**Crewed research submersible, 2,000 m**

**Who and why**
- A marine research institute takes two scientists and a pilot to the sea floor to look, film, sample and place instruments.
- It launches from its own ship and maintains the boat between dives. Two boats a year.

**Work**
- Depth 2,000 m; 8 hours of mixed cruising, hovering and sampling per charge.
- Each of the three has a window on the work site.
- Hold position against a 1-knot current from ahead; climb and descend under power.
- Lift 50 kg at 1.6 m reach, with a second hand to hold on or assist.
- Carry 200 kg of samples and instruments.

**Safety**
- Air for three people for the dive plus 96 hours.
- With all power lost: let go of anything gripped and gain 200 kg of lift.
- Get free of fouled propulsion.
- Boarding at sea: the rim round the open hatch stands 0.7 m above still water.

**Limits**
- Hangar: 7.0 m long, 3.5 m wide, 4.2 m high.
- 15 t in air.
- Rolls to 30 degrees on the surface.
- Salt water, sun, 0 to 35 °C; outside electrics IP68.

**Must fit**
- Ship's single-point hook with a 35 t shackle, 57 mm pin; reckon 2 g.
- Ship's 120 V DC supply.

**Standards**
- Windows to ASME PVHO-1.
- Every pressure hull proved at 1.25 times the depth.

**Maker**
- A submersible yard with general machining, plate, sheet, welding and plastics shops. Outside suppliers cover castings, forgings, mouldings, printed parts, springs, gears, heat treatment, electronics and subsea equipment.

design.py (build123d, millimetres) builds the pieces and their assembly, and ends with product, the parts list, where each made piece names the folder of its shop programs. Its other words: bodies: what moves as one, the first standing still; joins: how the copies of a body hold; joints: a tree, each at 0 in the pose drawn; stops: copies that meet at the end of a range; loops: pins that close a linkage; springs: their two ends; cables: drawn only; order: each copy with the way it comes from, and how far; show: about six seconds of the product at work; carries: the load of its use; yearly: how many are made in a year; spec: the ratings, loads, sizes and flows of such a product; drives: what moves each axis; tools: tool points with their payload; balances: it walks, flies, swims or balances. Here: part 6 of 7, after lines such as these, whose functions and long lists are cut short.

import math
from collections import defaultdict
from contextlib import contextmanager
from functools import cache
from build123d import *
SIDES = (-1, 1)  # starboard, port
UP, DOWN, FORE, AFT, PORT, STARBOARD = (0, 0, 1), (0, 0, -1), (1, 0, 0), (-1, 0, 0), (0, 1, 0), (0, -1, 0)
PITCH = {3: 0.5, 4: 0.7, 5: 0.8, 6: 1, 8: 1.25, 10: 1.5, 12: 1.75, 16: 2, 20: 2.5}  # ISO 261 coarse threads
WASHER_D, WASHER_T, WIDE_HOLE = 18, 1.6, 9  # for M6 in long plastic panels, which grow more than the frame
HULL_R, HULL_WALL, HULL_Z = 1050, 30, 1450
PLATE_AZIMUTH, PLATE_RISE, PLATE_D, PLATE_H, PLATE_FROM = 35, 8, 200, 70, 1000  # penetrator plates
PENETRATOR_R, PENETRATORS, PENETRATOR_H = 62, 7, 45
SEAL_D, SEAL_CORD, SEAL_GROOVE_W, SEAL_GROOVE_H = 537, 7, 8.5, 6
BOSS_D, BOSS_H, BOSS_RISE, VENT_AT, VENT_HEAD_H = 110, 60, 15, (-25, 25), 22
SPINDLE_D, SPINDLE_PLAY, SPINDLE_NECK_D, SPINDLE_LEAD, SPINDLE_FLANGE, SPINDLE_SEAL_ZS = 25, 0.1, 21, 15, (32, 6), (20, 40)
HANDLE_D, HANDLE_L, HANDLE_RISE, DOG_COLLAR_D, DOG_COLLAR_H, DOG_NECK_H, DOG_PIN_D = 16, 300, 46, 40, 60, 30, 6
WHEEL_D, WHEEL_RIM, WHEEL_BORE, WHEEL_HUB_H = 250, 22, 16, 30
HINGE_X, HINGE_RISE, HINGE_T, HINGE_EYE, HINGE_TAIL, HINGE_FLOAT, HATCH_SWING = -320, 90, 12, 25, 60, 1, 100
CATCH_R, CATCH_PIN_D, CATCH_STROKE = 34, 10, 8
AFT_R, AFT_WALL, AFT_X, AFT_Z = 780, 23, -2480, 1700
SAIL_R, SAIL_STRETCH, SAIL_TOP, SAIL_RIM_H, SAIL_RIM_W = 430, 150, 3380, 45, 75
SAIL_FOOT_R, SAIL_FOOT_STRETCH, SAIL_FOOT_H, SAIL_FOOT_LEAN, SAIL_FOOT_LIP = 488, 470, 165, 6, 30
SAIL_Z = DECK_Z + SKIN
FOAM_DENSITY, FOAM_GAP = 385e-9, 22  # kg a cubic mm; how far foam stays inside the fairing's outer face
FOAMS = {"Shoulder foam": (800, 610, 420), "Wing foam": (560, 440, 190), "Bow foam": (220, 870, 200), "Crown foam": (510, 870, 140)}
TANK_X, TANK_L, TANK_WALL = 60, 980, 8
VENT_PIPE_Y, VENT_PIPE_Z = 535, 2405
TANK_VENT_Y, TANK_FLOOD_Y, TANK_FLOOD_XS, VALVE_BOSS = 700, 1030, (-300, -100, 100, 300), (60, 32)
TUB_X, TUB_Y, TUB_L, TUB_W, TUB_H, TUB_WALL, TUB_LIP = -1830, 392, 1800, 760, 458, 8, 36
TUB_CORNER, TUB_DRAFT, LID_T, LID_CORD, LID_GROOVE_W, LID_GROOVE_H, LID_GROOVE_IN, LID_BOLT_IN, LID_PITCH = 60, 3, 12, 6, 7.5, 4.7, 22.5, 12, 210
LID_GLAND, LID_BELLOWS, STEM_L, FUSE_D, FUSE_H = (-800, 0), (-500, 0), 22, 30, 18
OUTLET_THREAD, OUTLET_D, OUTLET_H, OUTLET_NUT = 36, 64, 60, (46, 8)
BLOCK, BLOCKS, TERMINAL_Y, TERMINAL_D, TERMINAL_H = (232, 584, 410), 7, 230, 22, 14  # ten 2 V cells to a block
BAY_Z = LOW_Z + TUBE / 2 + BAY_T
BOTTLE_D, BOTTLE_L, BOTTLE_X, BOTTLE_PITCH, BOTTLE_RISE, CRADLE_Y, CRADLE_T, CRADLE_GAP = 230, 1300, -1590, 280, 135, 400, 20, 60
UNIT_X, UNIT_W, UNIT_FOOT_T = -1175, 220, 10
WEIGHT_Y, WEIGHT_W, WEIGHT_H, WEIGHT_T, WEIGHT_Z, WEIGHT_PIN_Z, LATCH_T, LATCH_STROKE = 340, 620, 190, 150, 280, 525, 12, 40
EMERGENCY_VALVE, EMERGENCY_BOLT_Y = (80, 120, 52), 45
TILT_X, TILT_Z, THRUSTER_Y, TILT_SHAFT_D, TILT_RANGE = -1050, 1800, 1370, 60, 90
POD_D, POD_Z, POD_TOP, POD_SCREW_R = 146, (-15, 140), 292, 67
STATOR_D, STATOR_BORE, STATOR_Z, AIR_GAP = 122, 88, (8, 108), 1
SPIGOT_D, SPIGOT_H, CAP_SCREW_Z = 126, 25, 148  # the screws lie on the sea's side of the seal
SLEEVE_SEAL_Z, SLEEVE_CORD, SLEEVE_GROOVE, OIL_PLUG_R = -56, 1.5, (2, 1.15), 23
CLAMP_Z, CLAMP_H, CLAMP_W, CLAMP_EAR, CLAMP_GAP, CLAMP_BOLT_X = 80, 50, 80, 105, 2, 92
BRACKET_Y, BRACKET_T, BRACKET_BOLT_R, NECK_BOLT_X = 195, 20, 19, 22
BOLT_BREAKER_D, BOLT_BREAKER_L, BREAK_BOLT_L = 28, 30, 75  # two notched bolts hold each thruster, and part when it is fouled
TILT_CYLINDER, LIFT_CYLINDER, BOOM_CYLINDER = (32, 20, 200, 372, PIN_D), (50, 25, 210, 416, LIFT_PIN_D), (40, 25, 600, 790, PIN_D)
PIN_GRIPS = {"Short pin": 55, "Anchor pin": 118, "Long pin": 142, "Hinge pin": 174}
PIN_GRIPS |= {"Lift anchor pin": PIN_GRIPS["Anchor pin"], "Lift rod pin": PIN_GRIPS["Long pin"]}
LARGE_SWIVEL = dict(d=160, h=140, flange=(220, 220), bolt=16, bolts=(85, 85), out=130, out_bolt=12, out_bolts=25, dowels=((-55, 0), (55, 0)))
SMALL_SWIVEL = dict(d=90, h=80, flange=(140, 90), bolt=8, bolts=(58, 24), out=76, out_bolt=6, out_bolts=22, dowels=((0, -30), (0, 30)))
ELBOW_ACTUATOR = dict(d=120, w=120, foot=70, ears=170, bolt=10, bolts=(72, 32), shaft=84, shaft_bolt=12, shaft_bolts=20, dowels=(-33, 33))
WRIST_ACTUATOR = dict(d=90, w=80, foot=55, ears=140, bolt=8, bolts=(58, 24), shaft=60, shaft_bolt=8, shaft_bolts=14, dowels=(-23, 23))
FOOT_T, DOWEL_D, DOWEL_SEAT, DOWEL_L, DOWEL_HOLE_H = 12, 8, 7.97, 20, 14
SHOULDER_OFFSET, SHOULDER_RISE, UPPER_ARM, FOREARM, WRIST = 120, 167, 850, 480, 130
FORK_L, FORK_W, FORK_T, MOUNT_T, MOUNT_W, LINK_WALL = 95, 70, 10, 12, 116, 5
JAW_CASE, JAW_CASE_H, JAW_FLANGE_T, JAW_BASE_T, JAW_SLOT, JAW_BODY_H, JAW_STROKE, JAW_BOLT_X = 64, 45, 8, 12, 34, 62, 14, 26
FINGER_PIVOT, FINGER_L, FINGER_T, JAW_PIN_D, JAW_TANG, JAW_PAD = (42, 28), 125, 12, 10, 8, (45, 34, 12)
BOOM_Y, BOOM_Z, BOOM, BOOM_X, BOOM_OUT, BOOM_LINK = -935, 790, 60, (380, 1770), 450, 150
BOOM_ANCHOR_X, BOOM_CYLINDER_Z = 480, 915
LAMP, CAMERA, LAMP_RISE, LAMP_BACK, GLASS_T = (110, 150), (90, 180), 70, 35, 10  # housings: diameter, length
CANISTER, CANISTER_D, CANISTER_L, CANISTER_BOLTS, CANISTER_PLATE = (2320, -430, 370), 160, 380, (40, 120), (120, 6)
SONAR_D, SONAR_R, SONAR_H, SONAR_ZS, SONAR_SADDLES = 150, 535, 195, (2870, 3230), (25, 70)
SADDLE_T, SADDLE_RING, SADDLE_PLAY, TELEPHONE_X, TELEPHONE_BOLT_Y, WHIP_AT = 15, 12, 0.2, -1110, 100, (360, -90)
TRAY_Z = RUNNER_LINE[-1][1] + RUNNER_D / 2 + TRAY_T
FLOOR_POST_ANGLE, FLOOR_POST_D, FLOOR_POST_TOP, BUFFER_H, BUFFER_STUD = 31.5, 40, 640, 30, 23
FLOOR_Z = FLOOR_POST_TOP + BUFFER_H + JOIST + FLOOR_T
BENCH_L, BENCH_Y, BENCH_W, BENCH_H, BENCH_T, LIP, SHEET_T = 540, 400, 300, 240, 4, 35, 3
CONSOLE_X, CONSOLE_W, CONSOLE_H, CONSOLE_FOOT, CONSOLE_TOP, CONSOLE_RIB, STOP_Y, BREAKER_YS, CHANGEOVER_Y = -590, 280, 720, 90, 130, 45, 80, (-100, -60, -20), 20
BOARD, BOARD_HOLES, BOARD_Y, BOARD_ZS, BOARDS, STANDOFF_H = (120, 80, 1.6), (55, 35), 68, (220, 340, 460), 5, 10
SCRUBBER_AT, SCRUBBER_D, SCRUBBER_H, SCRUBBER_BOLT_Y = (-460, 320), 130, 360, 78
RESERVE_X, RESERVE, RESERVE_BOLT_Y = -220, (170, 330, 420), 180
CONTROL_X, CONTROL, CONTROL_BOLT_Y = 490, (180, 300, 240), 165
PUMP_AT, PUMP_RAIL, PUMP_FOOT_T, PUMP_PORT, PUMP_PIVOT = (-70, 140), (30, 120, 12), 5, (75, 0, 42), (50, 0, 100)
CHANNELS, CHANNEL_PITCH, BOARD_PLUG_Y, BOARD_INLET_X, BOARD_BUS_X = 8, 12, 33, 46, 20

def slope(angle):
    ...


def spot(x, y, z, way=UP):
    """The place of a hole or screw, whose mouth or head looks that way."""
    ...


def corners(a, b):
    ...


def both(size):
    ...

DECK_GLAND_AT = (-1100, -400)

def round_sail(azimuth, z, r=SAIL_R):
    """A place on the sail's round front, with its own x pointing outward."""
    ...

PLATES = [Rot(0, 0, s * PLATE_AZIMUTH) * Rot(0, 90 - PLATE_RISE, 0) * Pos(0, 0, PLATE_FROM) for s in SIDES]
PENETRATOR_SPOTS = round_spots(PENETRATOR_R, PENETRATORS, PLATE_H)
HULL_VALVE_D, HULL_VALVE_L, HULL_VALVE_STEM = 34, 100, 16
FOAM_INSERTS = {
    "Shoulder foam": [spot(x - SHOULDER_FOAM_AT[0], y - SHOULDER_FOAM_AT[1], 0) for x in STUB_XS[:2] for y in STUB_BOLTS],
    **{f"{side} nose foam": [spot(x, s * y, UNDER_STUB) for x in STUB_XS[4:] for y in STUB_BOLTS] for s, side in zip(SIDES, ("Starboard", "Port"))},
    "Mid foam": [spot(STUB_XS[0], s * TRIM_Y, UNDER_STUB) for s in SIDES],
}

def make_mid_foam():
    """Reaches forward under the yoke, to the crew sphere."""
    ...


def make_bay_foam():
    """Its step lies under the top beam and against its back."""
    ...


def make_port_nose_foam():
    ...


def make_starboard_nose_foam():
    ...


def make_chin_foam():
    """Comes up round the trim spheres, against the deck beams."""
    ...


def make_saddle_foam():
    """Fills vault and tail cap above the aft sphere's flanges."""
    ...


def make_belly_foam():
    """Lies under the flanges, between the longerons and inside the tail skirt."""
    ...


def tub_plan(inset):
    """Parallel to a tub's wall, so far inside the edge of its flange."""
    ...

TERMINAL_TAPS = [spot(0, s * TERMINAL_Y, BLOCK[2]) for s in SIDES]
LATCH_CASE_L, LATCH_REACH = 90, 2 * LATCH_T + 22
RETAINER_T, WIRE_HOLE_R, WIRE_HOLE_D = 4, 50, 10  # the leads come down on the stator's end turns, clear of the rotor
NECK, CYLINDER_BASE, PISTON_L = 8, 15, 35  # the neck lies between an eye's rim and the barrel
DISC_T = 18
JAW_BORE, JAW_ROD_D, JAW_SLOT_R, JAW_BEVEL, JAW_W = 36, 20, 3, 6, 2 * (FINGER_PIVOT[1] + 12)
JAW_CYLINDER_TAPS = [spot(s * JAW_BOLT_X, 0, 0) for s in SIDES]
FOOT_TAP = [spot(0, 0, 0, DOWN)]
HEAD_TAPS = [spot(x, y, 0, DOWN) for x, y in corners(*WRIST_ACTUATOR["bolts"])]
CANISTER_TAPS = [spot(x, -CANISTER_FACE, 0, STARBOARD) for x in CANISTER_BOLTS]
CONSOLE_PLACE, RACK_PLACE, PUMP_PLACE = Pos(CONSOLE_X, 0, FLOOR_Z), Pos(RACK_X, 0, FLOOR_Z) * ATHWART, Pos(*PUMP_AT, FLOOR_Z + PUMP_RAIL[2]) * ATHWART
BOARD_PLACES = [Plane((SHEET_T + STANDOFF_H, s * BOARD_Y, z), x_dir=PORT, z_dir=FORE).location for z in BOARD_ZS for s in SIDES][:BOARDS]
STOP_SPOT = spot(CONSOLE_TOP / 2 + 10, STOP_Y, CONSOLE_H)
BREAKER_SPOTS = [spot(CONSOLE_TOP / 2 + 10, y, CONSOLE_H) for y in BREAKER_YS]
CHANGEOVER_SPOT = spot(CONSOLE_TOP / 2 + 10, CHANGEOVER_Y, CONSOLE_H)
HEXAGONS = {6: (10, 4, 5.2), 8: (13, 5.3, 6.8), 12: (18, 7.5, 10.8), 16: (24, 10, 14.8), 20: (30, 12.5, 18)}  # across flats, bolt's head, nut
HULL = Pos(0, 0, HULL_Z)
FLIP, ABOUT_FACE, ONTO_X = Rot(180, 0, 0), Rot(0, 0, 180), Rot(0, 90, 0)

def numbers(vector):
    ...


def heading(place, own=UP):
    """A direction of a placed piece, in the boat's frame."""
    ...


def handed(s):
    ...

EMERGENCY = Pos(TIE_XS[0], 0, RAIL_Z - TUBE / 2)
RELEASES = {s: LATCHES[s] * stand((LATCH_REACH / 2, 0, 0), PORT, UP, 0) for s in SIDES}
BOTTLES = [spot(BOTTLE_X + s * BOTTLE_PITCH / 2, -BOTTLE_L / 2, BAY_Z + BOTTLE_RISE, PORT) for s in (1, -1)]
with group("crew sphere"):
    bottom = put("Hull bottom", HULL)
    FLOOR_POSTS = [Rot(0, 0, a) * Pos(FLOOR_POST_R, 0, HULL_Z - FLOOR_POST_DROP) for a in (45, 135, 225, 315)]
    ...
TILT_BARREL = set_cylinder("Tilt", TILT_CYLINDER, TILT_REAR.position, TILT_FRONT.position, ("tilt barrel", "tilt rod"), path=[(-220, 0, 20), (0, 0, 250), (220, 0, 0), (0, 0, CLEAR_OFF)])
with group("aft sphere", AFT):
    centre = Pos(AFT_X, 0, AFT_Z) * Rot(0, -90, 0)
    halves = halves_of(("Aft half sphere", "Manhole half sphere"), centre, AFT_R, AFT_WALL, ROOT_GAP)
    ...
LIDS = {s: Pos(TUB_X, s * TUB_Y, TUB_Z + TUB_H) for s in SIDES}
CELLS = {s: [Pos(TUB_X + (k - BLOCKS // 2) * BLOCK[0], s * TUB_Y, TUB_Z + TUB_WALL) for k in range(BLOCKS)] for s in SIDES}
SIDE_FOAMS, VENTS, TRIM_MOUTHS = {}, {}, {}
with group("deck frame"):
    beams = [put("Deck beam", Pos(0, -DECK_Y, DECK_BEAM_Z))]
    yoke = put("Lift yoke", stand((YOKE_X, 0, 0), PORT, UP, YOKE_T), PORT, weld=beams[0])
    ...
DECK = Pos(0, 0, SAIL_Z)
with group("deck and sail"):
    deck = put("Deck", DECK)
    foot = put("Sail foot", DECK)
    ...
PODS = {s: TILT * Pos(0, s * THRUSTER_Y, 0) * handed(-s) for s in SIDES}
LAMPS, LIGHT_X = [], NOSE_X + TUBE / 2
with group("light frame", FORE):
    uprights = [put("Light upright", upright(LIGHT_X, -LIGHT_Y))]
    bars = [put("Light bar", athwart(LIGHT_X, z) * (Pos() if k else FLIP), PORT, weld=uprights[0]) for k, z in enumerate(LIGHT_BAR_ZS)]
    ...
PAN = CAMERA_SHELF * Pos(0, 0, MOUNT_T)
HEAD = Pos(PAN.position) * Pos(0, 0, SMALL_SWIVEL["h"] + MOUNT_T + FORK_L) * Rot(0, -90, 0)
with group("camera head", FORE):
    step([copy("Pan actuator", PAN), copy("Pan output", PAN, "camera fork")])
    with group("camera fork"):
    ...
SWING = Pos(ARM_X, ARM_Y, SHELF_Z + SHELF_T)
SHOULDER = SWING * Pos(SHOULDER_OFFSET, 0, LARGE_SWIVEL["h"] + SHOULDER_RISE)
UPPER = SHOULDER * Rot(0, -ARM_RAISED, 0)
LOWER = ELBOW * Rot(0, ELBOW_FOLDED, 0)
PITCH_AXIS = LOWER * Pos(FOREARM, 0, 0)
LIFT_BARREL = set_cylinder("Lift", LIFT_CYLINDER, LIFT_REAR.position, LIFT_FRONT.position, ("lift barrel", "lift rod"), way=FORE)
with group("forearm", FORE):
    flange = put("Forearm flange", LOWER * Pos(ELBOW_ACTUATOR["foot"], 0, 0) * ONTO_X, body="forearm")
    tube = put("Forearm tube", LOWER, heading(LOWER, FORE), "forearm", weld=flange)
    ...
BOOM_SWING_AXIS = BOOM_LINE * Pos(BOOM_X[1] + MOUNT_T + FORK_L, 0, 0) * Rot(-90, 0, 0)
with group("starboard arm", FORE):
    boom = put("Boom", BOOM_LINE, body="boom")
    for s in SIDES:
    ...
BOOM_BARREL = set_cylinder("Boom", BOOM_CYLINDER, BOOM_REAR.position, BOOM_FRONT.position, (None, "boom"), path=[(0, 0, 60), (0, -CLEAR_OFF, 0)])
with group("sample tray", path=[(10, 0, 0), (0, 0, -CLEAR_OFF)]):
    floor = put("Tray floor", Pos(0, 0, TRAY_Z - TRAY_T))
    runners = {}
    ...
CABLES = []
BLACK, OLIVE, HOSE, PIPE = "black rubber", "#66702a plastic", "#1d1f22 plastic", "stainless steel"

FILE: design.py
def cable(d, *way, finish=BLACK, radius=None):
    """Through corners, each rounded as far as its legs allow. A body's name stands before the corners that it carries."""
    body, bodies, points = "boat", [], []
    for stop in way:
        if isinstance(stop, str):
            body = stop
        else:
            bodies.append(body)
            points.append(stop.position if isinstance(stop, Location) else Vector(stop))
    legs = [b - a for a, b in zip(points, points[1:])]
    halves = [0, *(slope(a.get_angle(b) / 2) for a, b in zip(legs, legs[1:])), 0]
    room = [run.length / max(a + b, 0.01) for run, a, b in zip(legs, halves, halves[1:])]
    through = [(bodies[0], points[0], legs[0])]
    for k, (before, after) in enumerate(zip(legs, legs[1:]), 1):
        reach = halves[k] * min(radius or 6 * d, room[k - 1], room[k])
        through += [(bodies[k], points[k] - before.normalized() * reach, before), (bodies[k], points[k] + after.normalized() * reach, after)]
    through.append((bodies[-1], points[-1], legs[-1]))
    kept = [stop for stop, later in zip(through, through[1:]) if (later[1] - stop[1]).length > d / 4] + through[-1:]
    CABLES.append({"d": d, "finish": finish, "through": [[name, [round(c, 1) for c in point], numbers(run.normalized())] for name, point, run in kept]})


def lead(place, length=70):
    """Out of a plug or port whose mouth looks along the place's z."""
    return [place, place * Pos(0, 0, length)]


def into(place, length=70):
    return lead(place, length)[::-1]


def on(place, *points):
    return [place * Pos(point) for point in points]


def round_hull(azimuth, rise, r):
    return HULL * Rot(0, 0, azimuth) * Rot(0, -rise, 0) * Pos(r, 0, 0)


def bay_port(y, z, way=FORE, reach=UNIT_W / 2 - 10):
    """On the front or the back of a unit in the machinery bay, so high over its deck."""
    return spot(UNIT_X + way[0] * reach, y, BAY_Z + z, way)


def side_run(s, lane):
    """Up behind the crew sphere, then forward between it, the soft tank and the brow."""
    y, z = 15 * (lane % 4), 16 * (lane // 4)
    return [(-880, s * (690 + 18 * lane), 1300), (-880, s * (690 + 18 * lane), 1800), (-470, s * (885 + y), 1850 + z), (-250, s * (955 + y), 1955 + z), (520, s * (955 + y), 1955 + z)]


def outer_pin(s, k):
    return HULL * PLATES[s > 0] * PENETRATOR_SPOTS[k] * Pos(0, 0, PENETRATOR_H)


def inner_pin(s, k):
    return HULL * PLATES[s > 0] * PENETRATOR_SPOTS[k] * spot(0, 0, -PLATE_H, DOWN)


def tail(place, y=0):
    """The plug in the back of a lamp or still camera."""
    return place * spot(-LAMP_BACK, y, LAMP_RISE, AFT)


# Power. In each box six blocks in series give 120 V, and the seventh feeds a converter.
def terminal(block_place, side, way):
    return block_place * spot(0, side * TERMINAL_Y, BLOCK[2] - TERMINAL_H / 2, way) * Pos(0, 0, TERMINAL_D / 2)


for s in SIDES:
    blocks, socket = CELLS[s], LIDS[s] * spot(*LID_GLAND, LID_T - STEM_L, DOWN)
    for k in range(BLOCKS - 2):
        cable(10, terminal(blocks[k], SIDES[k % 2], FORE), terminal(blocks[k + 1], SIDES[k % 2], AFT))
    for k, side, lane in ((0, 1, 18), (BLOCKS - 2, 1, 6), (BLOCKS - 1, 1, -6), (BLOCKS - 1, -1, -18)):
        fused = side > 0 and k != BLOCKS - 2
        r, start = (FUSE_D / 2, blocks[k] * TERMINAL_TAPS[1] * spot(0, -FUSE_D / 2, FUSE_H / 2, STARBOARD)) if fused else (TERMINAL_D / 2, terminal(blocks[k], side, (0, -side, 0)))
        cable(10, *lead(start, TERMINAL_Y - r - side * lane), blocks[0] * Pos(-BLOCK[0] / 6, lane, BLOCK[2] - TERMINAL_H / 3), *into(socket, 25))
    cable(9, "thrusters", *on(PODS[s], (0, 0, POD_TOP - STEM_L), (0, 0, POD_TOP - 50), (WIRE_HOLE_R, 0, POD_TOP - 90), (WIRE_HOLE_R, 0, STATOR_Z[1])), finish="red plastic")
    y = -730 + 30 * s
    across = [(-2010, s * 700, 1005), (-2010, y, 1005)] if s > 0 else [(-2010, y, 1005)]
    cable(22, *lead(LIDS[s] * Pos(*LID_GLAND, LID_T + OUTLET_H), 75), (TUB_X + LID_GLAND[0], s * (730 - 30 * s), 995), *across, *into(bay_port(y, 60, AFT), 200))
    over = [(-990, 0, 1030), (-990, 810, 1030)] if s > 0 else []
    top = PODS[s] * Pos(0, 0, POD_TOP + 32)
    cable(18, *lead(bay_port(-560 if s > 0 else -760, 52), 95), *over, (-970, s * 820, 1780), (-950, s * 990, 1790), "thrusters", *on(PODS[s], (0, 280, 40), (0, 275, 150), (0, 110, 390)), *into(top, 90))
cable(16, *lead(bay_port(-490, 130), 65), *into(bay_port(-210, 130), 65))
cable(14, *lead(bay_port(-520, 25), 55), *into(bay_port(690, 25, reach=80), 75))
cable(8, *lead(bay_port(480, 95), 50), *into(bay_port(600, 95, reach=80), 70))

# From the power box to the starboard penetrators and the lamps; the long bights let the penetrators be unplugged
BOX_RUNS = [[*lead(bay_port(-690 - 18 * lane, 180), 110), *side_run(-1, lane)] for lane in range(5)]
cable(12, *BOX_RUNS[0], (800, -720, 1900), (810, -760, 1640), (665, -915, 1540), (670, -915, 1330), (850, -750, 1270), (965, -680, 1370), *into(outer_pin(-1, 0), 65), radius=250)
for run, k in zip(BOX_RUNS[1:3], (4, 5)):
    cable(12, *run, (800 - 25 * (k - 4), -690, 1900), (870 - 20 * (k - 4), -760, 1680), *into(outer_pin(-1, k), 65 + 20 * (k - 4)))
BIGHT = [(790, -700, 1910), (850, -750, 1660), (720, -935, 1580), (690, -975, 1370), (810, -865, 1235), (990, -665, 1295), (1090, -490, 1470)]
cable(16, *BOX_RUNS[3], *BIGHT, (1090, -520, 1690), *into(tail(LAMPS[0]), 90), finish=OLIVE, radius=300)
cable(16, *BOX_RUNS[4], *(Vector(p) + (18, -10, 14) for p in BIGHT), (1120, -440, 1700), (1420, -300, 1990), *into(tail(LAMPS[2]), 110), finish=OLIVE, radius=300)
cable(10, *lead(tail(LAMPS[0], 25), 55), (1100, -740, 1735), (830, -970, 1735), (560, -970, 1735), *into(tail(LAMPS[1]), 90))
cable(10, *lead(tail(LAMPS[2], -25), 60), *into(tail(LAMPS[5], 25), 60))
cable(10, *lead(tail(LAMPS[5], -25), 60), (1560, 420, 1810), (590, 870, 1810), *into(tail(LAMPS[4]), 80))
cable(10, *lead(tail(LAMPS[0], -25), 60), (1085, -320, 1640), (1075, -315, 1150), (1250, -330, 780), *into(tail(LAMPS[-1]), 300), radius=300)

# Cameras and sail
FRONT_CAMERA, PAN_PLUG = LAMPS[7], Pos(PAN.position) * spot(1 - SMALL_SWIVEL["d"] / 2, 0, 38, AFT)
cable(10, *lead(outer_pin(-1, 2)), (1130, -400, 1790), *into(tail(FRONT_CAMERA), 150), radius=200)
for s, place in zip(SIDES, (LAMPS[3], LAMPS[6])):
    cable(8, *lead(tail(FRONT_CAMERA, s * 22), 45), (1590, s * 22, 2230), (LIGHT_X, s * 22, 2290), *into(place * spot(0, s * (CAMERA[0] / 2 - 5), LAMP_RISE, (0, s, 0)), 238))
cable(24, *lead(outer_pin(-1, 1), 125), (1080, -290, 1650), (1060, -290, 1300), (1100, -290, 1080), (1200, -280, 880), *into(PAN_PLUG, 170), radius=300)
VIDEO_PLUG = VIDEO * spot(-CAMERA[1] / 2, 0, LAMP_RISE, AFT)
cable(12, *lead(Pos(PAN.position) * spot(0, 1 - SMALL_SWIVEL["d"] / 2, 38, STARBOARD), 110), (1290, -330, 900), "camera", *into(VIDEO_PLUG, 110), radius=200)
cable(6, "camera", *lead(VIDEO_PLUG * Pos(-25, 0, 0), 40), *into(Pos(HEAD.position) * spot(-WRIST_ACTUATOR["d"] / 2, 0, 0, AFT), 85))
GLAND = Vector(*DECK_GLAND_AT, SAIL_Z)
SAIL_RUN = [*lead(outer_pin(-1, 3)), (760, -670, 1900), *side_run(-1, 5)[:1:-1], (-800, -760, 1880), (-930, -400, 2150), (-930, -400, 2590), GLAND - (0, 0, 56)]
FOOT_TOP = SAIL_Z + SAIL_FOOT_H + 8
cable(10, *SAIL_RUN, GLAND + (0, 0, 45), GLAND + (230, 0, 45), (-800, -400, FOOT_TOP + 8), (-560, -447, FOOT_TOP), *(round_sail(a, FOOT_TOP, SAIL_R + 25) for a in (-80, -60, -40, -20)), *into(round_sail(0, SONAR_ZS[0], SONAR_R) * FLIP, 50))
cable(8, (-1000, -400, 2590), GLAND + (0, 15, -56), GLAND + (0, 15, 90), *into(DECK * spot(TELEPHONE_X, -60, 90, STARBOARD)))
WHIP_RUN = [round_sail(-24, FOOT_TOP + 90, SAIL_R + 6), round_sail(-19, SAIL_TOP - 20, SAIL_R + 6)]
cable(6, (-930, -415, 2590), GLAND + (0, -15, -56), GLAND + (0, -15, 58), GLAND + (230, -15, 58), (-800, -412, FOOT_TOP + 20), (-560, -445, FOOT_TOP + 12), *(round_sail(a, FOOT_TOP + 12, SAIL_R + 22) for a in (-80, -60, -40)), *WHIP_RUN, *into(RIM * Pos(*WHIP_AT, SAIL_RIM_H + 16) * Rot(0, 0, -35) * spot(13, 0, 0, FORE), 45))

# The bolt breakers' leads run by themselves, over the tilt shaft to the port side
FIRING_TEE = Vector(TILT_X, -800, TILT_Z + 62)
cable(8, *lead(outer_pin(-1, 6), 100), (740, -720, 1900), *side_run(-1, 6)[:1:-1], (-860, -800, 1862), FIRING_TEE)
for s in SIDES:
    tee = PODS[s] * Pos(22 * s, 300, 62)
    cable(6, FIRING_TEE, (TILT_X, s * 990, TILT_Z + 62), "thrusters", tee)
    for x in both(2 * NECK_BOLT_X):
        cable(4, "thrusters", tee, *into(PODS[s] * spot(x, BRACKET_Y + BRACKET_T + BOLT_BREAKER_L / 2, CLAMP_Z + (CLAMP_H - BOLT_BREAKER_D) / 2, DOWN), 30))

# Valve and sensor cables from the manifold to the port penetrators
for k in range(PENETRATORS):
    cable(12, *lead(bay_port(390 + 35 * (k % 3), 75 + 25 * (k // 3))), *side_run(1, k), (760 + 15 * (k % 3), 680 + 14 * (k // 3), 1900), round_hull(39 - 2 * k, 13, 1190), *into(outer_pin(1, k), 75))

# Air to the soft tanks and water to the trim spheres and the aft sphere, each with its valve's leads
TEE, TRIM_TEE = Vector(-1330, 760, BAY_Z + BOTTLE_RISE), Vector(940, 450, 1910)
cable(8, *lead(bay_port(355, 100)), *side_run(1, 9), (660, 790, 1930), TRIM_TEE)
for place in BOTTLES:
    cable(10, *lead(place * Pos(0, 0, BOTTLE_L), 110), TEE, finish=PIPE)
for s in SIDES:
    y = s * VENT_PIPE_Y
    climb = [(-1090, y, 1870), (-880, y, 1900), (-500, y, VENT_PIPE_Z), (TANK_X, y, VENT_PIPE_Z)]
    across = [(-1090, 760, 1290), (-1090, y, 1290)]
    cable(10, TEE, (-1330, 760, 1290), *across, *climb, *into(VENTS[s] * spot(0, -22, 15, STARBOARD), 143), finish=PIPE)
    cable(8, *lead(bay_port(270, 100 + 10 * s), 35), (-1030, y, 1230), (-1104, y, 1300), *(Vector(p) + (-14, 0, -14) for p in climb), *into(VENTS[s] * spot(0, -16, 55, STARBOARD), 149))
    cable(10, *lead(bay_port(760 + 15 * s, 80, reach=80)), *side_run(1, 7 + (s > 0)), (660, 760 + 10 * s, 1950), (930, 450, 1935 + 7 * s), *into(TRIM_MOUTHS[s] * spot(22, 0, 15, FORE), 70 + 10 * s), finish=PIPE)
    cable(6, TRIM_TEE, *into(TRIM_MOUTHS[s] * spot(16, 0, 55, FORE), 70 + 10 * s))
cable(10, *lead(AFT_MOUTH * spot(22, 0, 15, FORE), 370), (-1095, 392, AFT_Z), (-1030, 620, 1400), (-1000, 620, 1180), *into(bay_port(620, 62, reach=80), 100), finish=PIPE)
cable(6, *lead(AFT_MOUTH * spot(16, 0, 55, FORE), 350), (-1095, 366, AFT_Z), (-1030, 330, 1250), *into(bay_port(330, 100), 45))
cable(10, *lead(AFT_MOUTH * spot(0, 0, -VALVE_BOSS[1], DOWN), 150), (AFT_X, 0, AFT_Z - AFT_R + AFT_WALL + 15), finish=PIPE)  # the dip tube

# Hydraulics. Each hose here is a sleeve that holds the lines and the resolver leads of what lies beyond it.
for x in (-40, 40):
    cable(14, *lead(spot(UNIT_X + x, 160, BAY_Z + 100, PORT), 50), spot(UNIT_X + x, 260, BAY_Z + 100), finish=HOSE)


def oil_port(barrel, size, front, way=UP):
    return barrel * Pos(size[3] - size[4] - 2 * NECK - 15 if front else size[4] + NECK + 15, 0, 0) * spot(0, 0, 0, way) * Pos(0, 0, size[0] / 2 + 8)


def keel_run(s, lane):
    """From the manifold down to the side of a bow rail."""
    y, side = 320 + 30 * s + 25 * lane, s * (740 - 40 * lane)
    return [*lead(bay_port(y, 42), 145), (-850 - 25 * lane, y, 760), (-850 - 25 * lane, side, 740), (-850 - 25 * lane, side, 548)]


for front in (0, 1):
    y = 470 - 15 * front
    cable(10, *lead(bay_port(y, 30), 50), (-1070, y + 70, 1330), (-1110, y + 70, 1720), (-1300 + 100 * front, y + 70, 1830), "tilt barrel", *into(oil_port(TILT_BARREL, TILT_CYLINDER, front), 70), finish=HOSE)
for s in SIDES:
    cable(12, *keel_run(s, 1), (-672, s * 700, WEIGHT_PIN_Z), *into(Pos(RELEASES[s].position) * spot(LATCH_CASE_L / 2, s * 32, 0, (0, s, 0))), finish=HOSE)

# With all power lost, the hand pump opens both jaws and draws both release pins through a line of its own
CENTRE_PINS = {s: HULL * PLATES[s > 0] for s in SIDES}
VALVE_PORTS = EMERGENCY * Pos(0, 0, -EMERGENCY_VALVE[2] / 2)
cable(6, *lead(CENTRE_PINS[1] * Pos(0, 0, PLATE_H + PENETRATOR_H), 110), round_hull(38, 13, 1210), (790, 700, 1910), *side_run(1, 10)[:1:-1], (-800, 830, 1780), (-720, 830, 1300), (-720, 760, 800), (-680, 400, 700), (-660, 200, 600), *into(VALVE_PORTS * spot(EMERGENCY_VALVE[0] / 2, 0, 0, FORE), 60), finish=PIPE)
for s in SIDES:
    cable(6, *lead(VALVE_PORTS * spot(20, s * EMERGENCY_VALVE[1] / 2, 0, (0, s, 0))), *into(Pos(RELEASES[s].position) * spot(LATCH_CASE_L - 22, -s * 32, 0, (0, -s, 0))), finish=PIPE)
    cable(6, *lead(VALVE_PORTS * spot(-EMERGENCY_VALVE[0] / 2, s * 25, 10, AFT), 30), (-810, s * 740, 564), (-780, s * 740, 548), finish=PIPE)  # on to the jaw, in its arm's sleeve

cable(24, *keel_run(1, 0), (1330, 740, 548), (1330, 700, 880), "turret", *on(SWING, (-70, 60, 330)), *on(SHOULDER, (-70, 105, 20)), "upper arm", *on(UPPER, (150, 100, 30), (UPPER_ARM - 150, 100, 30), (UPPER_ARM + 110, 105, 80)), "forearm", *on(LOWER, (-60, 110, 115), (200, 75, 0), (FOREARM - 70, 75, 0)), "wrist", *on(PITCH_AXIS, (WRIST + 90, 110, 0)), "hand fork", *into(YAW_AXIS * spot(FORK_L + MOUNT_T + 38, 0, 1 - SMALL_SWIVEL["d"] / 2, DOWN), 130), finish=HOSE, radius=120)
cable(12, (1330, 740, 620), (1380, 770, 690), *into(SWING * spot(0, LARGE_SWIVEL["d"] / 2 - 1, 85, PORT), 130), finish=HOSE)
for front in (0, 1):
    cable(8, "upper arm", UPPER * Pos(160 + 200 * front, 100, 30), UPPER * Pos(160 + 200 * front, 100, -90), "lift barrel", *into(oil_port(LIFT_BARREL, LIFT_CYLINDER, front, DOWN), 50), finish=HOSE)
cable(10, "forearm", *on(LOWER, (210, 75, 0), (150, 70, 115)), *into(LOWER * spot(0, 0, ELBOW_ACTUATOR["d"] / 2), 55), finish=HOSE)


def wrist_hoses(place, body, start):
    """From the sleeve to both actuators of a wrist."""
    r = WRIST_ACTUATOR["d"] / 2
    cable(8, body, place * Pos(start), place * Pos(0, start[1], 2 * r), *into(place * spot(0, 0, r), r), finish=HOSE)
    cable(8, body, place * Pos(start), *into(place * spot(WRIST, math.copysign(r, start[1]), 0, (0, start[1], 0)), abs(start[1]) - r), finish=HOSE)


wrist_hoses(PITCH_AXIS, "wrist", (40, 88, 0))

HANG = [(1000, -740, 548), (1100, -900, 548), (1250, -960, 380), (1480, -980, 330)]  # a bight outboard of the frame takes up the boom's stroke
cable(28, *keel_run(-1, 0), *HANG, "boom", (1700, BOOM_Y, 690), "boom wrist", (1917, BOOM_Y, 680), (2020, -830, 705), "boom link", (2150, -770, BOOM_Z), *into(LINK * spot(BOOM_LINK + MOUNT_T + 38, SMALL_SWIVEL["d"] / 2 - 1, 0, PORT), 130), finish=HOSE, radius=250)
wrist_hoses(BOOM_SWING_AXIS, "boom wrist", (40, 88, 0))
for front in (0, 1):
    z = 780 + 55 * front
    cable(12, (330 - 25 * front, -740, 548), (330 - 25 * front, -740, 690), (330 - 25 * front, -1025, 690), (330 - 25 * front, -1025, z), (BOOM_ANCHOR_X + 43 + 696 * front, -1025, z), *into(oil_port(BOOM_BARREL, BOOM_CYLINDER, front, STARBOARD), 62), finish=PIPE)

# Cabin
def cabin_run(s, lane, last=160):
    return [round_hull(s * a, 9 - lane, HULL_R - HULL_WALL - 25) for a in (52, 80, 110, 138, last)]


def board_plug(place, x, y):
    return CONSOLE_PLACE * place * Pos(x, y, BOARD[2] + 9)


def to_board(start, place, x):
    """Down beside the console's cover, and in at its side."""
    plug = board_plug(place, x, BOARD_PLUG_Y) * Pos(0, 0, 30)
    return [*start, (plug.position.X, -155, CONSOLE_Z - 110), (plug.position.X, -155, plug.position.Z), plug, plug * Pos(0, 0, -30)]


CONSOLE_Z = FLOOR_Z + CONSOLE_H
BREAKER_FEET = [CONSOLE_PLACE * place * Pos(0, 0, -SHEET_T - 45) * FLIP for place in BREAKER_SPOTS]
SWITCH_FOOT = CONSOLE_PLACE * CHANGEOVER_SPOT * Pos(0, 0, -SHEET_T - 30) * FLIP
BOX_SOCKETS = {s: [spot(CONTROL_X + x, s * CONTROL[1] / 2, FLOOR_Z + z, (0, s, 0)) for z in (110, 70, 30) for x in (55, 15, -25)] for s in SIDES}
for k, place in enumerate(BOARD_PLACES):
    plugs = [board_plug(place, (n - (CHANNELS - 1) / 2) * CHANNEL_PITCH, -BOARD_PLUG_Y) for n in range(CHANNELS)]
    reach = 42 - 12 * (k % 2)
    end = (plugs[-1] * Pos(20, 0, reach)).position  # the cable's sheath ends here, and its pairs go on to their plugs
    for plug in plugs:
        cable(3, *lead(plug, reach), end, finish="white plastic", radius=12)
    over_valve = [round_hull(PLATE_AZIMUTH + da, PLATE_RISE + 5, 930) for da in (-3, 4)] if k == BOARDS - 1 else []
    cable(10, *lead(inner_pin(1, k + 1), 55), *over_valve, *cabin_run(1, k), (end.X, 200, end.Z), end, radius=120)
    cable(5, *to_board(lead(BREAKER_FEET[0] * Pos(-15, 0, 0), 30) if k < BOARDS - 1 else lead(SWITCH_FOOT, 75), place, -BOARD_INLET_X), finish="red plastic")
for a, b in ((0, 1), (1, 3), (3, 2), (2, 4)):
    cable(4, *lead(board_plug(BOARD_PLACES[a], BOARD_BUS_X, BOARD_PLUG_Y), 20), *into(board_plug(BOARD_PLACES[b], BOARD_BUS_X, BOARD_PLUG_Y), 20), finish="grey plastic")
for lane, (k, foot) in enumerate(zip((0, 4), BREAKER_FEET)):
    cable(10, *lead(inner_pin(-1, k), 55), *cabin_run(-1, lane), (-500, -200, 1330 - 12 * lane), *into(foot * Pos(15, 0, 0), 58 + 12 * lane), radius=120)
cable(5, *lead(CENTRE_PINS[-1] * FLIP, 90), round_hull(-52, -8, 950), round_hull(-52, -32, 950), *into(BOX_SOCKETS[-1][6], 150), radius=200)
cable(6, *lead(HULL_VALVE * spot(0, -HULL_VALVE_D / 2, HULL_VALVE_L - 20, STARBOARD), 130), round_hull(53, -8, 940), round_hull(53, -32, 940), (420, 236, FLOOR_Z + PUMP_RAIL[2] + PUMP_PORT[2]), *into(PUMP_PLACE * spot(*PUMP_PORT, FORE), 21), finish=PIPE)
for s, pins in ((-1, (1, 2, 3, 5, 6)), (1, (0, 6))):
    for lane, k in enumerate(pins):
        cable(10, *lead(inner_pin(s, k), 55), round_hull(s * (47 + lane), -8, 965), round_hull(s * (47 + lane), -32, 965), *into(BOX_SOCKETS[s][lane], 150), radius=200)


def floor_run(s, lane):
    """From the console down and forward, between the benches and what stands amidships."""
    y, z = s * 218, FLOOR_Z + 12 + 9 * lane
    return [(-530 - 9 * lane, y, 1300), (-530 - 9 * lane, y, z), (330, y, z)]


for foot, x in zip(BREAKER_FEET[1:], (-15, 15)):
    cable(8, *lead(foot * Pos(-15, 0, 0), 30), *into(SWITCH_FOOT * Pos(x, 0, 0), 45), finish="red plastic")
cable(8, *lead(SWITCH_FOOT, 90), *floor_run(-1, 0), *into(BOX_SOCKETS[-1][5]), finish="red plastic")
cable(6, *lead(CONSOLE_PLACE * STOP_SPOT * spot(0, 0, -47, DOWN), 45), *floor_run(1, 0), *into(BOX_SOCKETS[1][5]))
cable(4, *to_board([*lead(BOX_SOCKETS[-1][8]), *floor_run(-1, 1)[::-1]], BOARD_PLACES[4], BOARD_BUS_X), finish="grey plastic")
for s in SIDES:
    cable(6, *lead(spot(RESERVE_X, s * RESERVE[1] / 3, FLOOR_Z + RESERVE[2] + 12), 160), *into(BREAKER_FEET[2] * Pos(15, 5 * s, 0), 80), finish=BLACK if s < 0 else "red plastic")
    cable(5, *lead(SWITCH_FOOT * Pos(0, 5 * s, 0), 60), (-515, s * 190, 1340), *into(spot(SCRUBBER_AT[0], s * (SCRUBBER_AT[1] - SCRUBBER_D / 2 + 15), FLOOR_Z + SCRUBBER_H - 25, (0, -s, 0)), 80))

# On the tray: the sampler's hose, and the cord that lashes it
SAMPLER = Pos(CANISTER)
cable(26, *on(SAMPLER, (-185, 0, 80), (-110, 0, 120), (110, 0, 120), (185, 0, 80)), finish="white plastic", radius=600)
cable(10, *on(SAMPLER, (10, -80, TRAY_Z - CANISTER[2]), (-70, -95, 0), (-15, -70, 115), (90, -50, 140), (135, -115, 20), (200, -85, TRAY_Z - CANISTER[2])), finish="yellow plastic", radius=200)


# What each piece is made of
STEEL, STAINLESS, ALUMINIUM, SHEET, TITANIUM = "structural steel S355", "stainless steel 316", "aluminium 6061-T6", "aluminium 5052-H32", "titanium grade 2"
# Each sphere and the hatch is welded through soft, to a qualified procedure: 250 C of preheat, low-hydrogen Cr-Mo filler that hardens with
# the plate, and 4 h at 300 C before it cools. It is then quenched as one, threads and grooves pasted against scale, and tempered at 600 C,
# which also relieves it. Nothing is welded to the hull's steel after that. Welded coupons from the same charge prove 690 MPa and 35 J at -20 C.
# All seams are radiographed, and tested by ultrasound and magnetic particles before and after the furnace. Each sphere lies within
# a tenth of its wall of a template 0.4 radii long, and is proved at 1.25 times the depth. The manhole's cover has no weld, and is bought tempered.
HULL_STEEL, HULL_HRC = "alloy steel 42CrMo4", 30
HULL_FITTINGS = ("Floor post", "Hull foot", "Deck stool", "Flare post", "Dog lug", "Hinge lug", "Hinge stop", "Trunk wall", "Dog post", "Hinge arm", "Spring bar", "Aft flange")  # welded on before the furnace
PIN_STEEL = "stainless steel 420"
MADE = [
    (HULL_STEEL, "white paint", "Hull bottom, Bow belt plate, Side belt plate, Hull crown"),
    (HULL_STEEL, "white paint", "Hatch coaming, Hatch ring, Hatch dome, Hatch boss"),
    (HULL_STEEL, "white paint", "Aft half sphere, Manhole half sphere, Manhole ring, Manhole cover, Trim half sphere, Pole boss, Blind boss"),
    (HULL_STEEL, "#23262b paint", "Viewport insert, Penetrator plate"),

    (STEEL, "white paint", "Deck stool, Flare post, Floor post, Dog lug, Dog post, Dog bar, Hinge lug, Hinge stop, Hinge arm, Spring bar, Trunk wall, Trunk flange, Aft flange"),
    (STEEL, "#23262b paint", "Crush sleeve, Deck sleeve, Tapped sleeve, Hull foot, Bolting pad, Deck beam pad, Skid, Skid beam, Leg, Leg brace, Lower longeron, Post, Post gusset, Tilt gusset, Upper longeron, Tail post, Hanger, Sill strap, Sill, Bow rail, Skid stay, Nose stay, Tie-down eye, Rail tie, Cross beam, Drop post, Battery rail, Battery keeper, Bay deck"),
    (STEEL, "#23262b paint", "Bottle cradle, Bottle clamp, Hoop, Deck post, Tilt anchor, Arm shelf, Camera shelf, Boom bed, Boom anchor, Latch plate, Drop weight, Weight lug, Deck beam, Deck beam keel, Lift yoke, Lift eye, Bow beam, Trim beam, Outrigger, Deck tie, Top beam, Brow pad, Nose pad, Trim spacer"),
    (STAINLESS, "stainless steel", "Dog spindle, Dog collar, Dog handle, Tilt shaft, Tilt crank, Shaft collar, Propeller shaft, Seal sleeve, Bearing retainer, Wrist shim, Elbow shim, Nut plate, Sonar cheek, Sonar saddle, Beacon saddle"),
    (PIN_STEEL, "stainless steel", ", ".join(PIN_GRIPS)),
    (STAINLESS, "#23262b paint", "Viewport ring"),
    ("ASA", "#e3d51f plastic", "Nose, Port brow, Starboard brow, Brow end, Port shoulder, Starboard shoulder, Tail cap, Tail skirt, Aft vault, Mid vault, Side panel, Port flare, Starboard flare, Deck"),
    ("ASA", "#e8481c plastic", "Sail foot, Sail wall, Sail rim"),
    ("ASA", "#3b4046 plastic", "Shoulder strap"),
    ("ASA", "#8795a0 plastic", "Shoulder batten, Battery tub, Battery lid"),
    ("PVC", "grey plastic", "Soft tank, Valve boss"),
    ("acrylic", "clear", "Viewport, Porthole pane"),
    ("brass C360", "brass", "Porthole ring"),
    ("rubber EPDM", "black rubber", "Viewport gasket, Trunk gasket"),
    ("rubber NBR", "black rubber", "Bottle pad, Cell wedge"),
    ("foam", "dark blue plastic", "Cushion"),
    ("acetal (POM)", "black plastic", "Tilt bush, Anchor spacer, Lift spacer, Rod spacer, Finger spacer, Spring mandrel, Boom guide, Aerial saddle, Battery stop"),
    ("ASA", "white plastic", "Runner cap"),
    (ALUMINIUM, "#2a2d33 paint", "Motor housing, Nose cap, Bearing cap, Spinner, Duct strut, Tilt bracket, Bush block, Light upright, Light bar, Starboard light boom, Port light boom, Holster"),
    (SHEET, "#2a2d33 paint", "Duct bell, Duct exit, Basket half, Lamp stand"),
    ("aluminium A356", "#2a2d33 paint", "Left propeller, Right propeller"),
    (ALUMINIUM, "#6c737b paint", "Starboard runner, Port runner, Aft tray hanger, Fore tray hanger, Canister plate"),
    (SHEET, "#6c737b paint", "Tray floor"),
    (ALUMINIUM, "aluminium", "Thruster clamp, Thruster clamp cap, Floor joist, Middle floor board, Side floor board, Pump rail"),
    (SHEET, "aluminium", "Bench, Console, Console rib, Console cover, Oxygen rack"),
    (TITANIUM, "#3d4148 paint", "Turret plate, Turret cheek, Upper arm plate, Upper arm web, Forearm flange, Forearm tube, Wrist plate, Fork base, Fork cheek, Boom, Boom lug"),
    (TITANIUM, "titanium", "Boom link, Jaw body, Finger, Jaw pad"),
    ("FR4", "green", "Valve driver board"),
]


def bought(name, material, finish, kg, *threads):
    """threads: a diameter, negative for a stud; the spots where they start; their length."""
    listed = [{"male": d < 0, "d": abs(d), "pitch": PITCH.get(abs(d), 1.5), "from": numbers(place.position), "to": numbers((place * Pos(0, 0, -length)).position)} for d, spots, length in threads for place in spots]
    return {"bought": name, "material": material, "finish": finish, "grams": round(1000 * kg, 1), **({"threads": listed} if listed else {})}


def swivel_taps(size):
    return size["out_bolt"], [spot(x, y, size["h"]) for x, y in corners(size["out_bolts"], size["out_bolts"])], DISC_T - 2


def shaft_taps(size):
    b = size["shaft_bolts"]
    return size["shaft_bolt"], [spot(x, s * size["w"] / 2, z, (0, s, 0)) for s in SIDES for x, z in corners(b, b)], 2 * size["shaft_bolt"]


def unit(name, material, finish, **parts):
    """The fixed and the moving part of one bought unit: each its mass, then its threads."""
    return {piece.replace("_", " "): bought(name, material, "stainless steel" if piece.endswith(("_rod", "_pin")) else finish, *data) for piece, data in parts.items()}


def foam(name, size, volume):
    inserts = FOAM_INSERTS.get(name, ())
    return bought(f"syntactic foam block {size}, 24 lb/cu ft, for 2000 m" + ", with M12 inserts" * bool(inserts), "syntactic epoxy", "white plastic", volume * FOAM_DENSITY, (12, inserts, 40))


def cylinder_name(size):
    return f"subsea hydraulic cylinder {size[0]}/{size[1]} x {size[2]}, 210 bar, with lock valves and position transducer"


ORIGIN, DARK = [Pos()], "#2a2d33 paint"
CUT_FOAMS = {
    "Port nose foam": make_port_nose_foam, "Starboard nose foam": make_starboard_nose_foam, "Chin foam": make_chin_foam,
    "Mid foam": make_mid_foam, "Bay foam": make_bay_foam, "Saddle foam": make_saddle_foam, "Belly foam": make_belly_foam,
}  # fmt: skip
BOUGHT = {
    **unit(cylinder_name(TILT_CYLINDER), STAINLESS, DARK, Tilt_barrel=[2.2], Tilt_rod=[1.1]),
    **unit(cylinder_name(LIFT_CYLINDER), STAINLESS, DARK, Lift_barrel=[4.5], Lift_rod=[2.2]),
    **unit(cylinder_name(BOOM_CYLINDER), STAINLESS, "stainless steel", Boom_barrel=[5.3], Boom_rod=[3.3]),
    **unit("subsea hydraulic latch cylinder 36 x 40, 210 bar, with 20 mm pin and a shuttle valve for a second supply", STAINLESS, DARK, Release_cylinder=[2.3], Release_pin=[0.3]),
    **unit(f"subsea short-stroke hydraulic cylinder {JAW_BORE}/{JAW_ROD_D} x {JAW_STROKE}, 210 bar, with flange, lock valves and a shuttle valve for a second supply", TITANIUM, DARK, Jaw_cylinder=[0.45, (8, JAW_CYLINDER_TAPS, 18)], Jaw_rod=[0.2]),
    **unit("subsea hydraulic rotary actuator, flange type, 1000 N m, 240 deg, with bearings, end stops, lock valves and resolver", TITANIUM, DARK, Swing_actuator=[11], Swing_output=[4, swivel_taps(LARGE_SWIVEL)]),
    **unit("subsea hydraulic rotary actuator, through shaft, 1200 N m, 270 deg, with bearings, end stops, lock valves and resolver", TITANIUM, DARK, Elbow_actuator=[6], Elbow_shaft=[3, shaft_taps(ELBOW_ACTUATOR)]),
    **unit("subsea hydraulic rotary actuator, through shaft, 500 N m, 180 deg, with bearings, end stops, lock valves and resolver", TITANIUM, DARK, Wrist_actuator=[2.5], Wrist_shaft=[1, shaft_taps(WRIST_ACTUATOR)]),
    **unit("subsea hydraulic orbital motor, 150 N m, 35 rpm, with bearings, lock valves and rotary union", TITANIUM, DARK, Roll_motor=[2], Roll_output=[0.9, swivel_taps(SMALL_SWIVEL)]),
    **unit("subsea electric pan actuator 24 V 12 W, 30 N m, self-locking worm drive with end stops and potentiometer", ALUMINIUM, DARK, Pan_actuator=[1.5], Pan_output=[0.5, swivel_taps(SMALL_SWIVEL)]),
    **unit("subsea electric tilt actuator 24 V 12 W, 30 N m, self-locking worm drive with end stops and potentiometer", ALUMINIUM, DARK, Camera_tilt_actuator=[1.6], Camera_tilt_shaft=[0.6, shaft_taps(WRIST_ACTUATOR)]),
    **unit(f"frameless brushless motor {STATOR_D} x {STATOR_Z[1] - STATOR_Z[0]}, 120 V 3.7 kW, 20 N m at 1750 rpm, for running in oil", "steel", "copper", Stator=[4.4], Rotor=[3.4]),
    **unit("hydraulic pump, hand, 0.35 l tank, 700 bar, release valve", "steel", "yellow paint", Hand_pump_body=[3.9], Hand_pump_lever=[1.1]),
    **unit("angular contact ball bearing 7005, 25 x 47 x 12", "bearing steel 100Cr6", "steel", Thrust_bearing_inner=[0.03], Thrust_bearing_outer=[0.05]),
    "Guide bearing inner": {"bought": "BEARING 6004"},
    "Guide bearing outer": {"bought": "BEARING 6004"},
    "Shaft seal": bought("double-lip seal for a 30 mm sleeve in a 47 mm bore, 7 wide, NBR", "rubber NBR", "black rubber", 0.014),
    "Propeller key": bought("parallel key DIN6885 A 8 x 7 x 32, stainless", STAINLESS, "stainless steel", 0.013),
    "Bolt breaker": bought("subsea shape-memory bolt breaker for M12, 24 V 150 W, potted, parts its bolt in 60 s", TITANIUM, "black rubber", 0.09),
    "Break bolt": bought(f"notched hexagon bolt M12 x {BREAK_BOLT_L} for a bolt breaker, titanium grade 5, holds 40 kN, with nylon patch lock", TITANIUM, "titanium", 0.045, (-12, [spot(0, 0, -BOLT_BREAKER_L - BRACKET_T)], BREAK_BOLT_L - BOLT_BREAKER_L - BRACKET_T)),
    "Oil bladder": bought("nitrile compensating bladder, horseshoe 126 x 50, sprung to hold the oil 0.3 bar over the sea", "rubber NBR", "black rubber", 0.1),
    "Pod seal": bought(f"O-ring {STATOR_D - 5.4:g} x 3, NBR 70", "rubber NBR", "black rubber", 0.003),
    "Cap seal": bought(f"O-ring {SPIGOT_D - 5.4:g} x 3, NBR 70", "rubber NBR", "black rubber", 0.003),
    "Sleeve seal": bought(f"O-ring 22 x {SLEEVE_CORD}, NBR 70", "rubber NBR", "black rubber", 0.0002),
    "Oil plug": bought("sealing screw M6 x 10, A4, button head with an O-ring under it", STAINLESS, "stainless steel", 0.003, (-6, ORIGIN, 10)),
    "Spindle seal": bought(f"O-ring {SPINDLE_D - 0.6:g} x 3, NBR 90", "rubber NBR", "black rubber", 0.001),
    "Hatch seal": bought(f"O-ring 520 x {SEAL_CORD}, NBR 50", "rubber NBR", "black rubber", 0.08),
    "Battery gasket": bought(f"endless ring of {LID_CORD} mm O-ring cord, {tub_plan(LID_GROOVE_IN).wire().length:.0f} round, NBR 50", "rubber NBR", "black rubber", 0.16),
    "Manhole seal": bought(f"O-ring 415 x {SEAL_CORD}, NBR 70", "rubber NBR", "black rubber", 0.06),
    "Hatch spring": bought("torsion spring, 12 mm chrome-silicon wire, epoxy-coated, 72 outside, 9 coils, 215 N m at 100 deg", "spring steel", "black paint", 1.6),
    **unit(f"index plunger M16, short thread, hardened {CATCH_PIN_D} mm pin, travel {CATCH_STROKE}, stainless", STAINLESS, "stainless steel", Catch_body=[0.04, (-16, ORIGIN, HINGE_T)], Catch_pin=[0.1]),
    "Handwheel": bought(f"three-spoke handwheel {WHEEL_D}, bore {WHEEL_BORE} H7, with a cross hole", "aluminium A356", "red paint", 1),
    "Cabin vent": bought("through-hull relief and equalising valve M16, 300 bar, opens outward at 0.1 bar or by hand, with face O-ring", STAINLESS, "stainless steel", 0.15, (-16, ORIGIN, BOSS_H)),
    "Seacock": bought("weld-in seacock DN50 with handwheel", STEEL, "grey paint", 1.6),
    "Shoulder bush": bought("flanged composite bush 20 x 23 x 11.5, flange 30", "phosphor bronze", "bronze", 0.012),
    "Pin washer": bought("large or penny washer ISO7093 M8, 24 x 2", STAINLESS, "stainless steel", 0.006),
    "Lift pin washer": bought("large or penny washer ISO7093 M12, 37 x 3", STAINLESS, "stainless steel", 0.022),
    **{name: bought(f"hardened dowel pin {d} m6 x {length}, stainless C1, ISO 8734", "hardened stainless steel", "stainless steel", 6.1e-6 * d * d * length) for name, d, length in (("Finger pin", JAW_PIN_D, 60), ("Jaw pin", JAW_PIN_D, 32), ("Dog pin", DOG_PIN_D, DOG_COLLAR_D))},
    "Dowel pin": bought(f"hardened pull dowel pin {DOWEL_D} m6 x {DOWEL_L}, stainless C1, ISO 8735", "hardened stainless steel", "stainless steel", 0.007),
    "Anode": bought("zinc hull anode 200 x 60 x 30", "zinc", "zinc", 2.1),
    "Jaw plug": bought("collared screw plug M12 x 14, hexagon socket, A4, with nylon patch lock", STAINLESS, "stainless steel", 0.015, (-12, ORIGIN, 14)),
    "Penetrator": bought("electrical hull penetrator M16, 12 pins, 300 bar, with face O-ring", STAINLESS, "black rubber", 0.25, (-16, ORIGIN, PLATE_H)),
    "Hydraulic penetrator": bought("hydraulic hull penetrator M16 for 6 mm tube, 700 bar, with face O-ring", STAINLESS, "stainless steel", 0.25, (-16, ORIGIN, PLATE_H + HULL_VALVE_STEM)),
    "Hull valve": bought("hull stop valve M16 for 6 mm tube, 700 bar, with pressure gauge", STAINLESS, "stainless steel", 0.7, (16, [spot(0, 0, 0, DOWN)], HULL_VALVE_STEM + 2)),
    "Depth sensor": bought("through-hull pressure transmitter M16, 300 bar, 4 to 20 mA, with face O-ring", STAINLESS, "black rubber", 0.25, (-16, ORIGIN, PLATE_H)),
    "Power connector": bought("subsea power connector M16, 4 pins, 600 V 100 A, keyed, with face O-ring and a plug that pulls off at 200 N", STAINLESS, "black rubber", 0.15, (-16, ORIGIN, STEM_L)),
    "Oil compensator": bought("bellows oil compensator 7 l with filler and gas relief valve, M16 stem with face O-ring", "acetal (POM)", "black plastic", 3, (-16, ORIGIN, STEM_L)),
    "Stop valve": bought("subsea solenoid stop valve 24 V 12 W, normally closed, 300 bar both ways, M16 with face O-ring, for 10 mm tube", STAINLESS, "stainless steel", 0.6, (-16, ORIGIN, VALVE_BOSS[1])),
    "Vent valve": bought("subsea solenoid vent and blow valve 24 V 10 W, M16", STAINLESS, "stainless steel", 0.6, (-16, ORIGIN, VALVE_BOSS[1])),
    "Battery block": bought("lead-acid traction block, ten 2 V cells, 250 Ah, for oil immersion", "lead", "black plastic", 150, (8, TERMINAL_TAPS, TERMINAL_H)),
    "Battery fuse": bought("terminal fuse 125 A, 160 V DC, for oil immersion, M8 stud", "copper", "red plastic", 0.06, (-8, ORIGIN, 10)),
    "Battery outlet": bought("subsea battery outlet M36, 4 pins, 600 V 200 A, keyed, with a two-pole isolating contactor and face O-ring", STAINLESS, "black rubber", 1.1, (-OUTLET_THREAD, ORIGIN, STEM_L)),
    "Outlet nut": bought("gland lock nut M36 x 1.5, stainless", STAINLESS, "stainless steel", 0.05, (OUTLET_THREAD, [spot(0, 0, OUTLET_NUT[1])], OUTLET_NUT[1])),
    "Air bottle": bought("steel air bottle 45 l, 300 bar, with valve and a regulator for 300 l/min", "alloy steel 42CrMo4", "grey paint", 78),
    "Junction box": bought("sealed oil-filled power box 120 V 250 A: fuses, two main contactors, two 80 A thruster controllers, two pump starters, two lamp relays, two 24 V 600 W converters", ALUMINIUM, "grey paint", 32),
    "Hydraulic power unit": bought("subsea hydraulic power unit 120 V 3 kW, 210 bar, 7 l/min, with compensated tank", ALUMINIUM, "grey paint", 55),
    "Valve manifold": bought("subsea valve manifold, 13 double and 2 single solenoid valves 24 V 12 W, with flow controls, port relief valves and a terminal box", ALUMINIUM, "aluminium", 22),
    "Ballast pump": bought("seawater piston pump 120 V 2 kW, 220 bar, 4 l/min, with sea strainer and four solenoid valves 24 V 12 W: in, out, aft tank, trim tanks", STAINLESS, "stainless steel", 42),
    "Emergency valve": bought("subsea hydraulic valve block, 700 bar inlet: relief valve 210 bar, sequence valve 120 bar, a flow fuse in each of four outlets", STAINLESS, "stainless steel", 3.4),
    **{name: foam(name, "{} x {} x {}".format(*size), math.prod(size)) for name, size in FOAMS.items()},
    **{name: foam(name, f"cut as the {name.lower()}", make().volume) for name, make in CUT_FOAMS.items()},
    **{f"Panel screw M6x{length}": bought(f"button head screw M6 x {length}, A4, with captive {WASHER_D} mm washer and nylon patch lock", STAINLESS, "stainless steel", 0.0045 + 0.0002 * length, (-6, ORIGIN, length)) for length in (10, 12, 16, 20, 30, 35)},
    "Washer nut M6": bought(f"lock nut M6, A4, with captive {WASHER_D} mm washer", STAINLESS, "stainless steel", 0.005, (6, [spot(0, 0, HEXAGONS[6][2])], HEXAGONS[6][2])),
    "Lamp": bought("subsea LED lamp 120 V 100 W", ALUMINIUM, DARK, 2.2, (8, FOOT_TAP, 24)),
    "Lamp lens": bought("subsea LED lamp 120 V 100 W", "glass", "white", 0.2),
    "Still camera": bought("subsea still camera 24 V 8 W", TITANIUM, DARK, 2.4, (8, FOOT_TAP, 24)),
    "Still camera port": bought("subsea still camera 24 V 8 W", "glass", "#33506e plastic", 0.1),
    "Video camera": bought("subsea HD video camera 24 V 12 W", TITANIUM, DARK, 3.6, (8, HEAD_TAPS, 24)),
    "Video camera port": bought("subsea HD video camera 24 V 12 W", "glass", "#33506e plastic", 0.2),
    "Beacon": bought("sealed self-powered acoustic tracking beacon, 3000 m", ALUMINIUM, "#aab4bc paint", 14),
    "Beacon head": bought("sealed self-powered acoustic tracking beacon, 3000 m", "TPU", "black plastic", 2),
    "Radio beacon": bought("sealed self-powered radio recovery beacon, 3000 m", ALUMINIUM, "#aab4bc paint", 1.3),
    "Scanning sonar": bought("scanning sonar head 24 V 15 W, 3000 m", ALUMINIUM, "black plastic", 5.5),
    "Strobe": bought("sealed self-powered recovery strobe, 3000 m", ALUMINIUM, "black plastic", 4.5),
    "Whip aerial": bought("marine VHF stub aerial, M8 stud", STAINLESS, "black rubber", 0.15, (-8, ORIGIN, 18)),
    "Telephone transducer": bought("underwater telephone transducer 8 and 27 kHz", "TPU", "#59665f plastic", 8),
    "Marker lid": bought("lid of a 20 l pail, 305 across", "HDPE", "white plastic", 0.4),
    "Sample canister": bought("suction sampler canister 6 l", "PVC", "#4d545c plastic", 3, (8, CANISTER_TAPS, 16)),
    "Push core": bought("sediment push core 44 x 200 with cap", "PC", "white plastic", 0.2),
    "Rubber mount": bought("rubber buffer mount 40 x 30 M8, stud 23 mm and tapped hole", "rubber NR", "black rubber", 0.08, (-8, ORIGIN, BUFFER_STUD), (8, [spot(0, 0, BUFFER_H)], 10)),
    "Standoff": bought("brass board pillar, 10 high, M3 stud and socket", "brass C360", "brass", 0.002, (-3, ORIGIN, 6), (3, [spot(0, 0, STANDOFF_H)], 7)),
    "Stop button": bought("emergency stop button, 22 mm mounting, 40 mm head, 2 NC, one-piece body", "PA6", "red plastic", 0.06, (-22, ORIGIN, 13)),
    "Stop button nut": bought("fixing ring M22 x 1.5", "PA6", "grey plastic", 0.004, (22, [spot(0, 0, 6)], 6)),
    "Circuit breaker": bought("push-pull circuit breaker 28 V 20 A, M12 bush", "bakelite", "black plastic", 0.06, (-12, [spot(0, 0, 9)], 12)),
    "Changeover switch": bought("sealed toggle switch, two-pole changeover, 28 V 25 A, M12 bush", "bakelite", "black plastic", 0.05, (-12, [spot(0, 0, 9)], 12)),
    "Circuit breaker nut": bought("panel nut M12, 14 across flats", "brass C360", "chrome", 0.0014, (12, [spot(0, 0, 3)], 3)),
    "Oxygen bottle": bought("oxygen bottle 3.5 l, 200 bar, with metering valve", "alloy steel 42CrMo4", "green paint", 6),
    "Reserve oxygen bottle": bought("oxygen bottle 18 l, 200 bar, with metering valve", "alloy steel 42CrMo4", "green paint", 25),
    "Scrubber": bought("carbon dioxide scrubber with 24 V 8 W fan", "PVC", "white plastic", 5),
    "Control box": bought("pilot's control box 24 V 60 W: joysticks, stop button, screen, sonar, telephone and VHF sets, RS-485 master, guarded switches for the bolt breakers", ALUMINIUM, "grey paint", 7),
    "Reserve battery": bought("sealed lead-acid emergency battery 24 V 100 Ah with fuse, in a case", "lead", "black plastic", 60),
}


# How it moves
def hinge(name, on, moves, place, travel=None, own=PORT, **more):
    return {"name": name, "type": "hinge", "on": on, "moves": moves, "at": numbers(place.position), "axis": numbers(heading(place, own)), **({"range": list(travel)} if travel else {}), **more}


def slide(name, on, moves, place, travel, own=FORE, **more):
    return {**hinge(name, on, moves, place, travel, own, **more), "type": "slide"}


def cylinder_joints(name, on, size, barrel, front):
    out = (front.position - barrel.position).length - size[3]
    return [hinge(f"{name} cylinder", on, f"{name} barrel", barrel, (-125, 125)), slide(f"{name} stroke", f"{name} barrel", f"{name} rod", barrel, (round(-out, 1), round(size[2] - out, 1)))]


JAWS = {"port": (PORT_JAW, "hand fork"), "starboard": (STARBOARD_JAW, "boom link")}
FINGERS = [(name, f"{name} {which} finger", jaw * handed(s)) for name, (jaw, _) in JAWS.items() for s, which in zip(SIDES, ("first", "second"))]
FINGER_SWING = round(2 * math.degrees(math.atan(JAW_STROKE / 2 / FINGER_PIVOT[1])), 1)
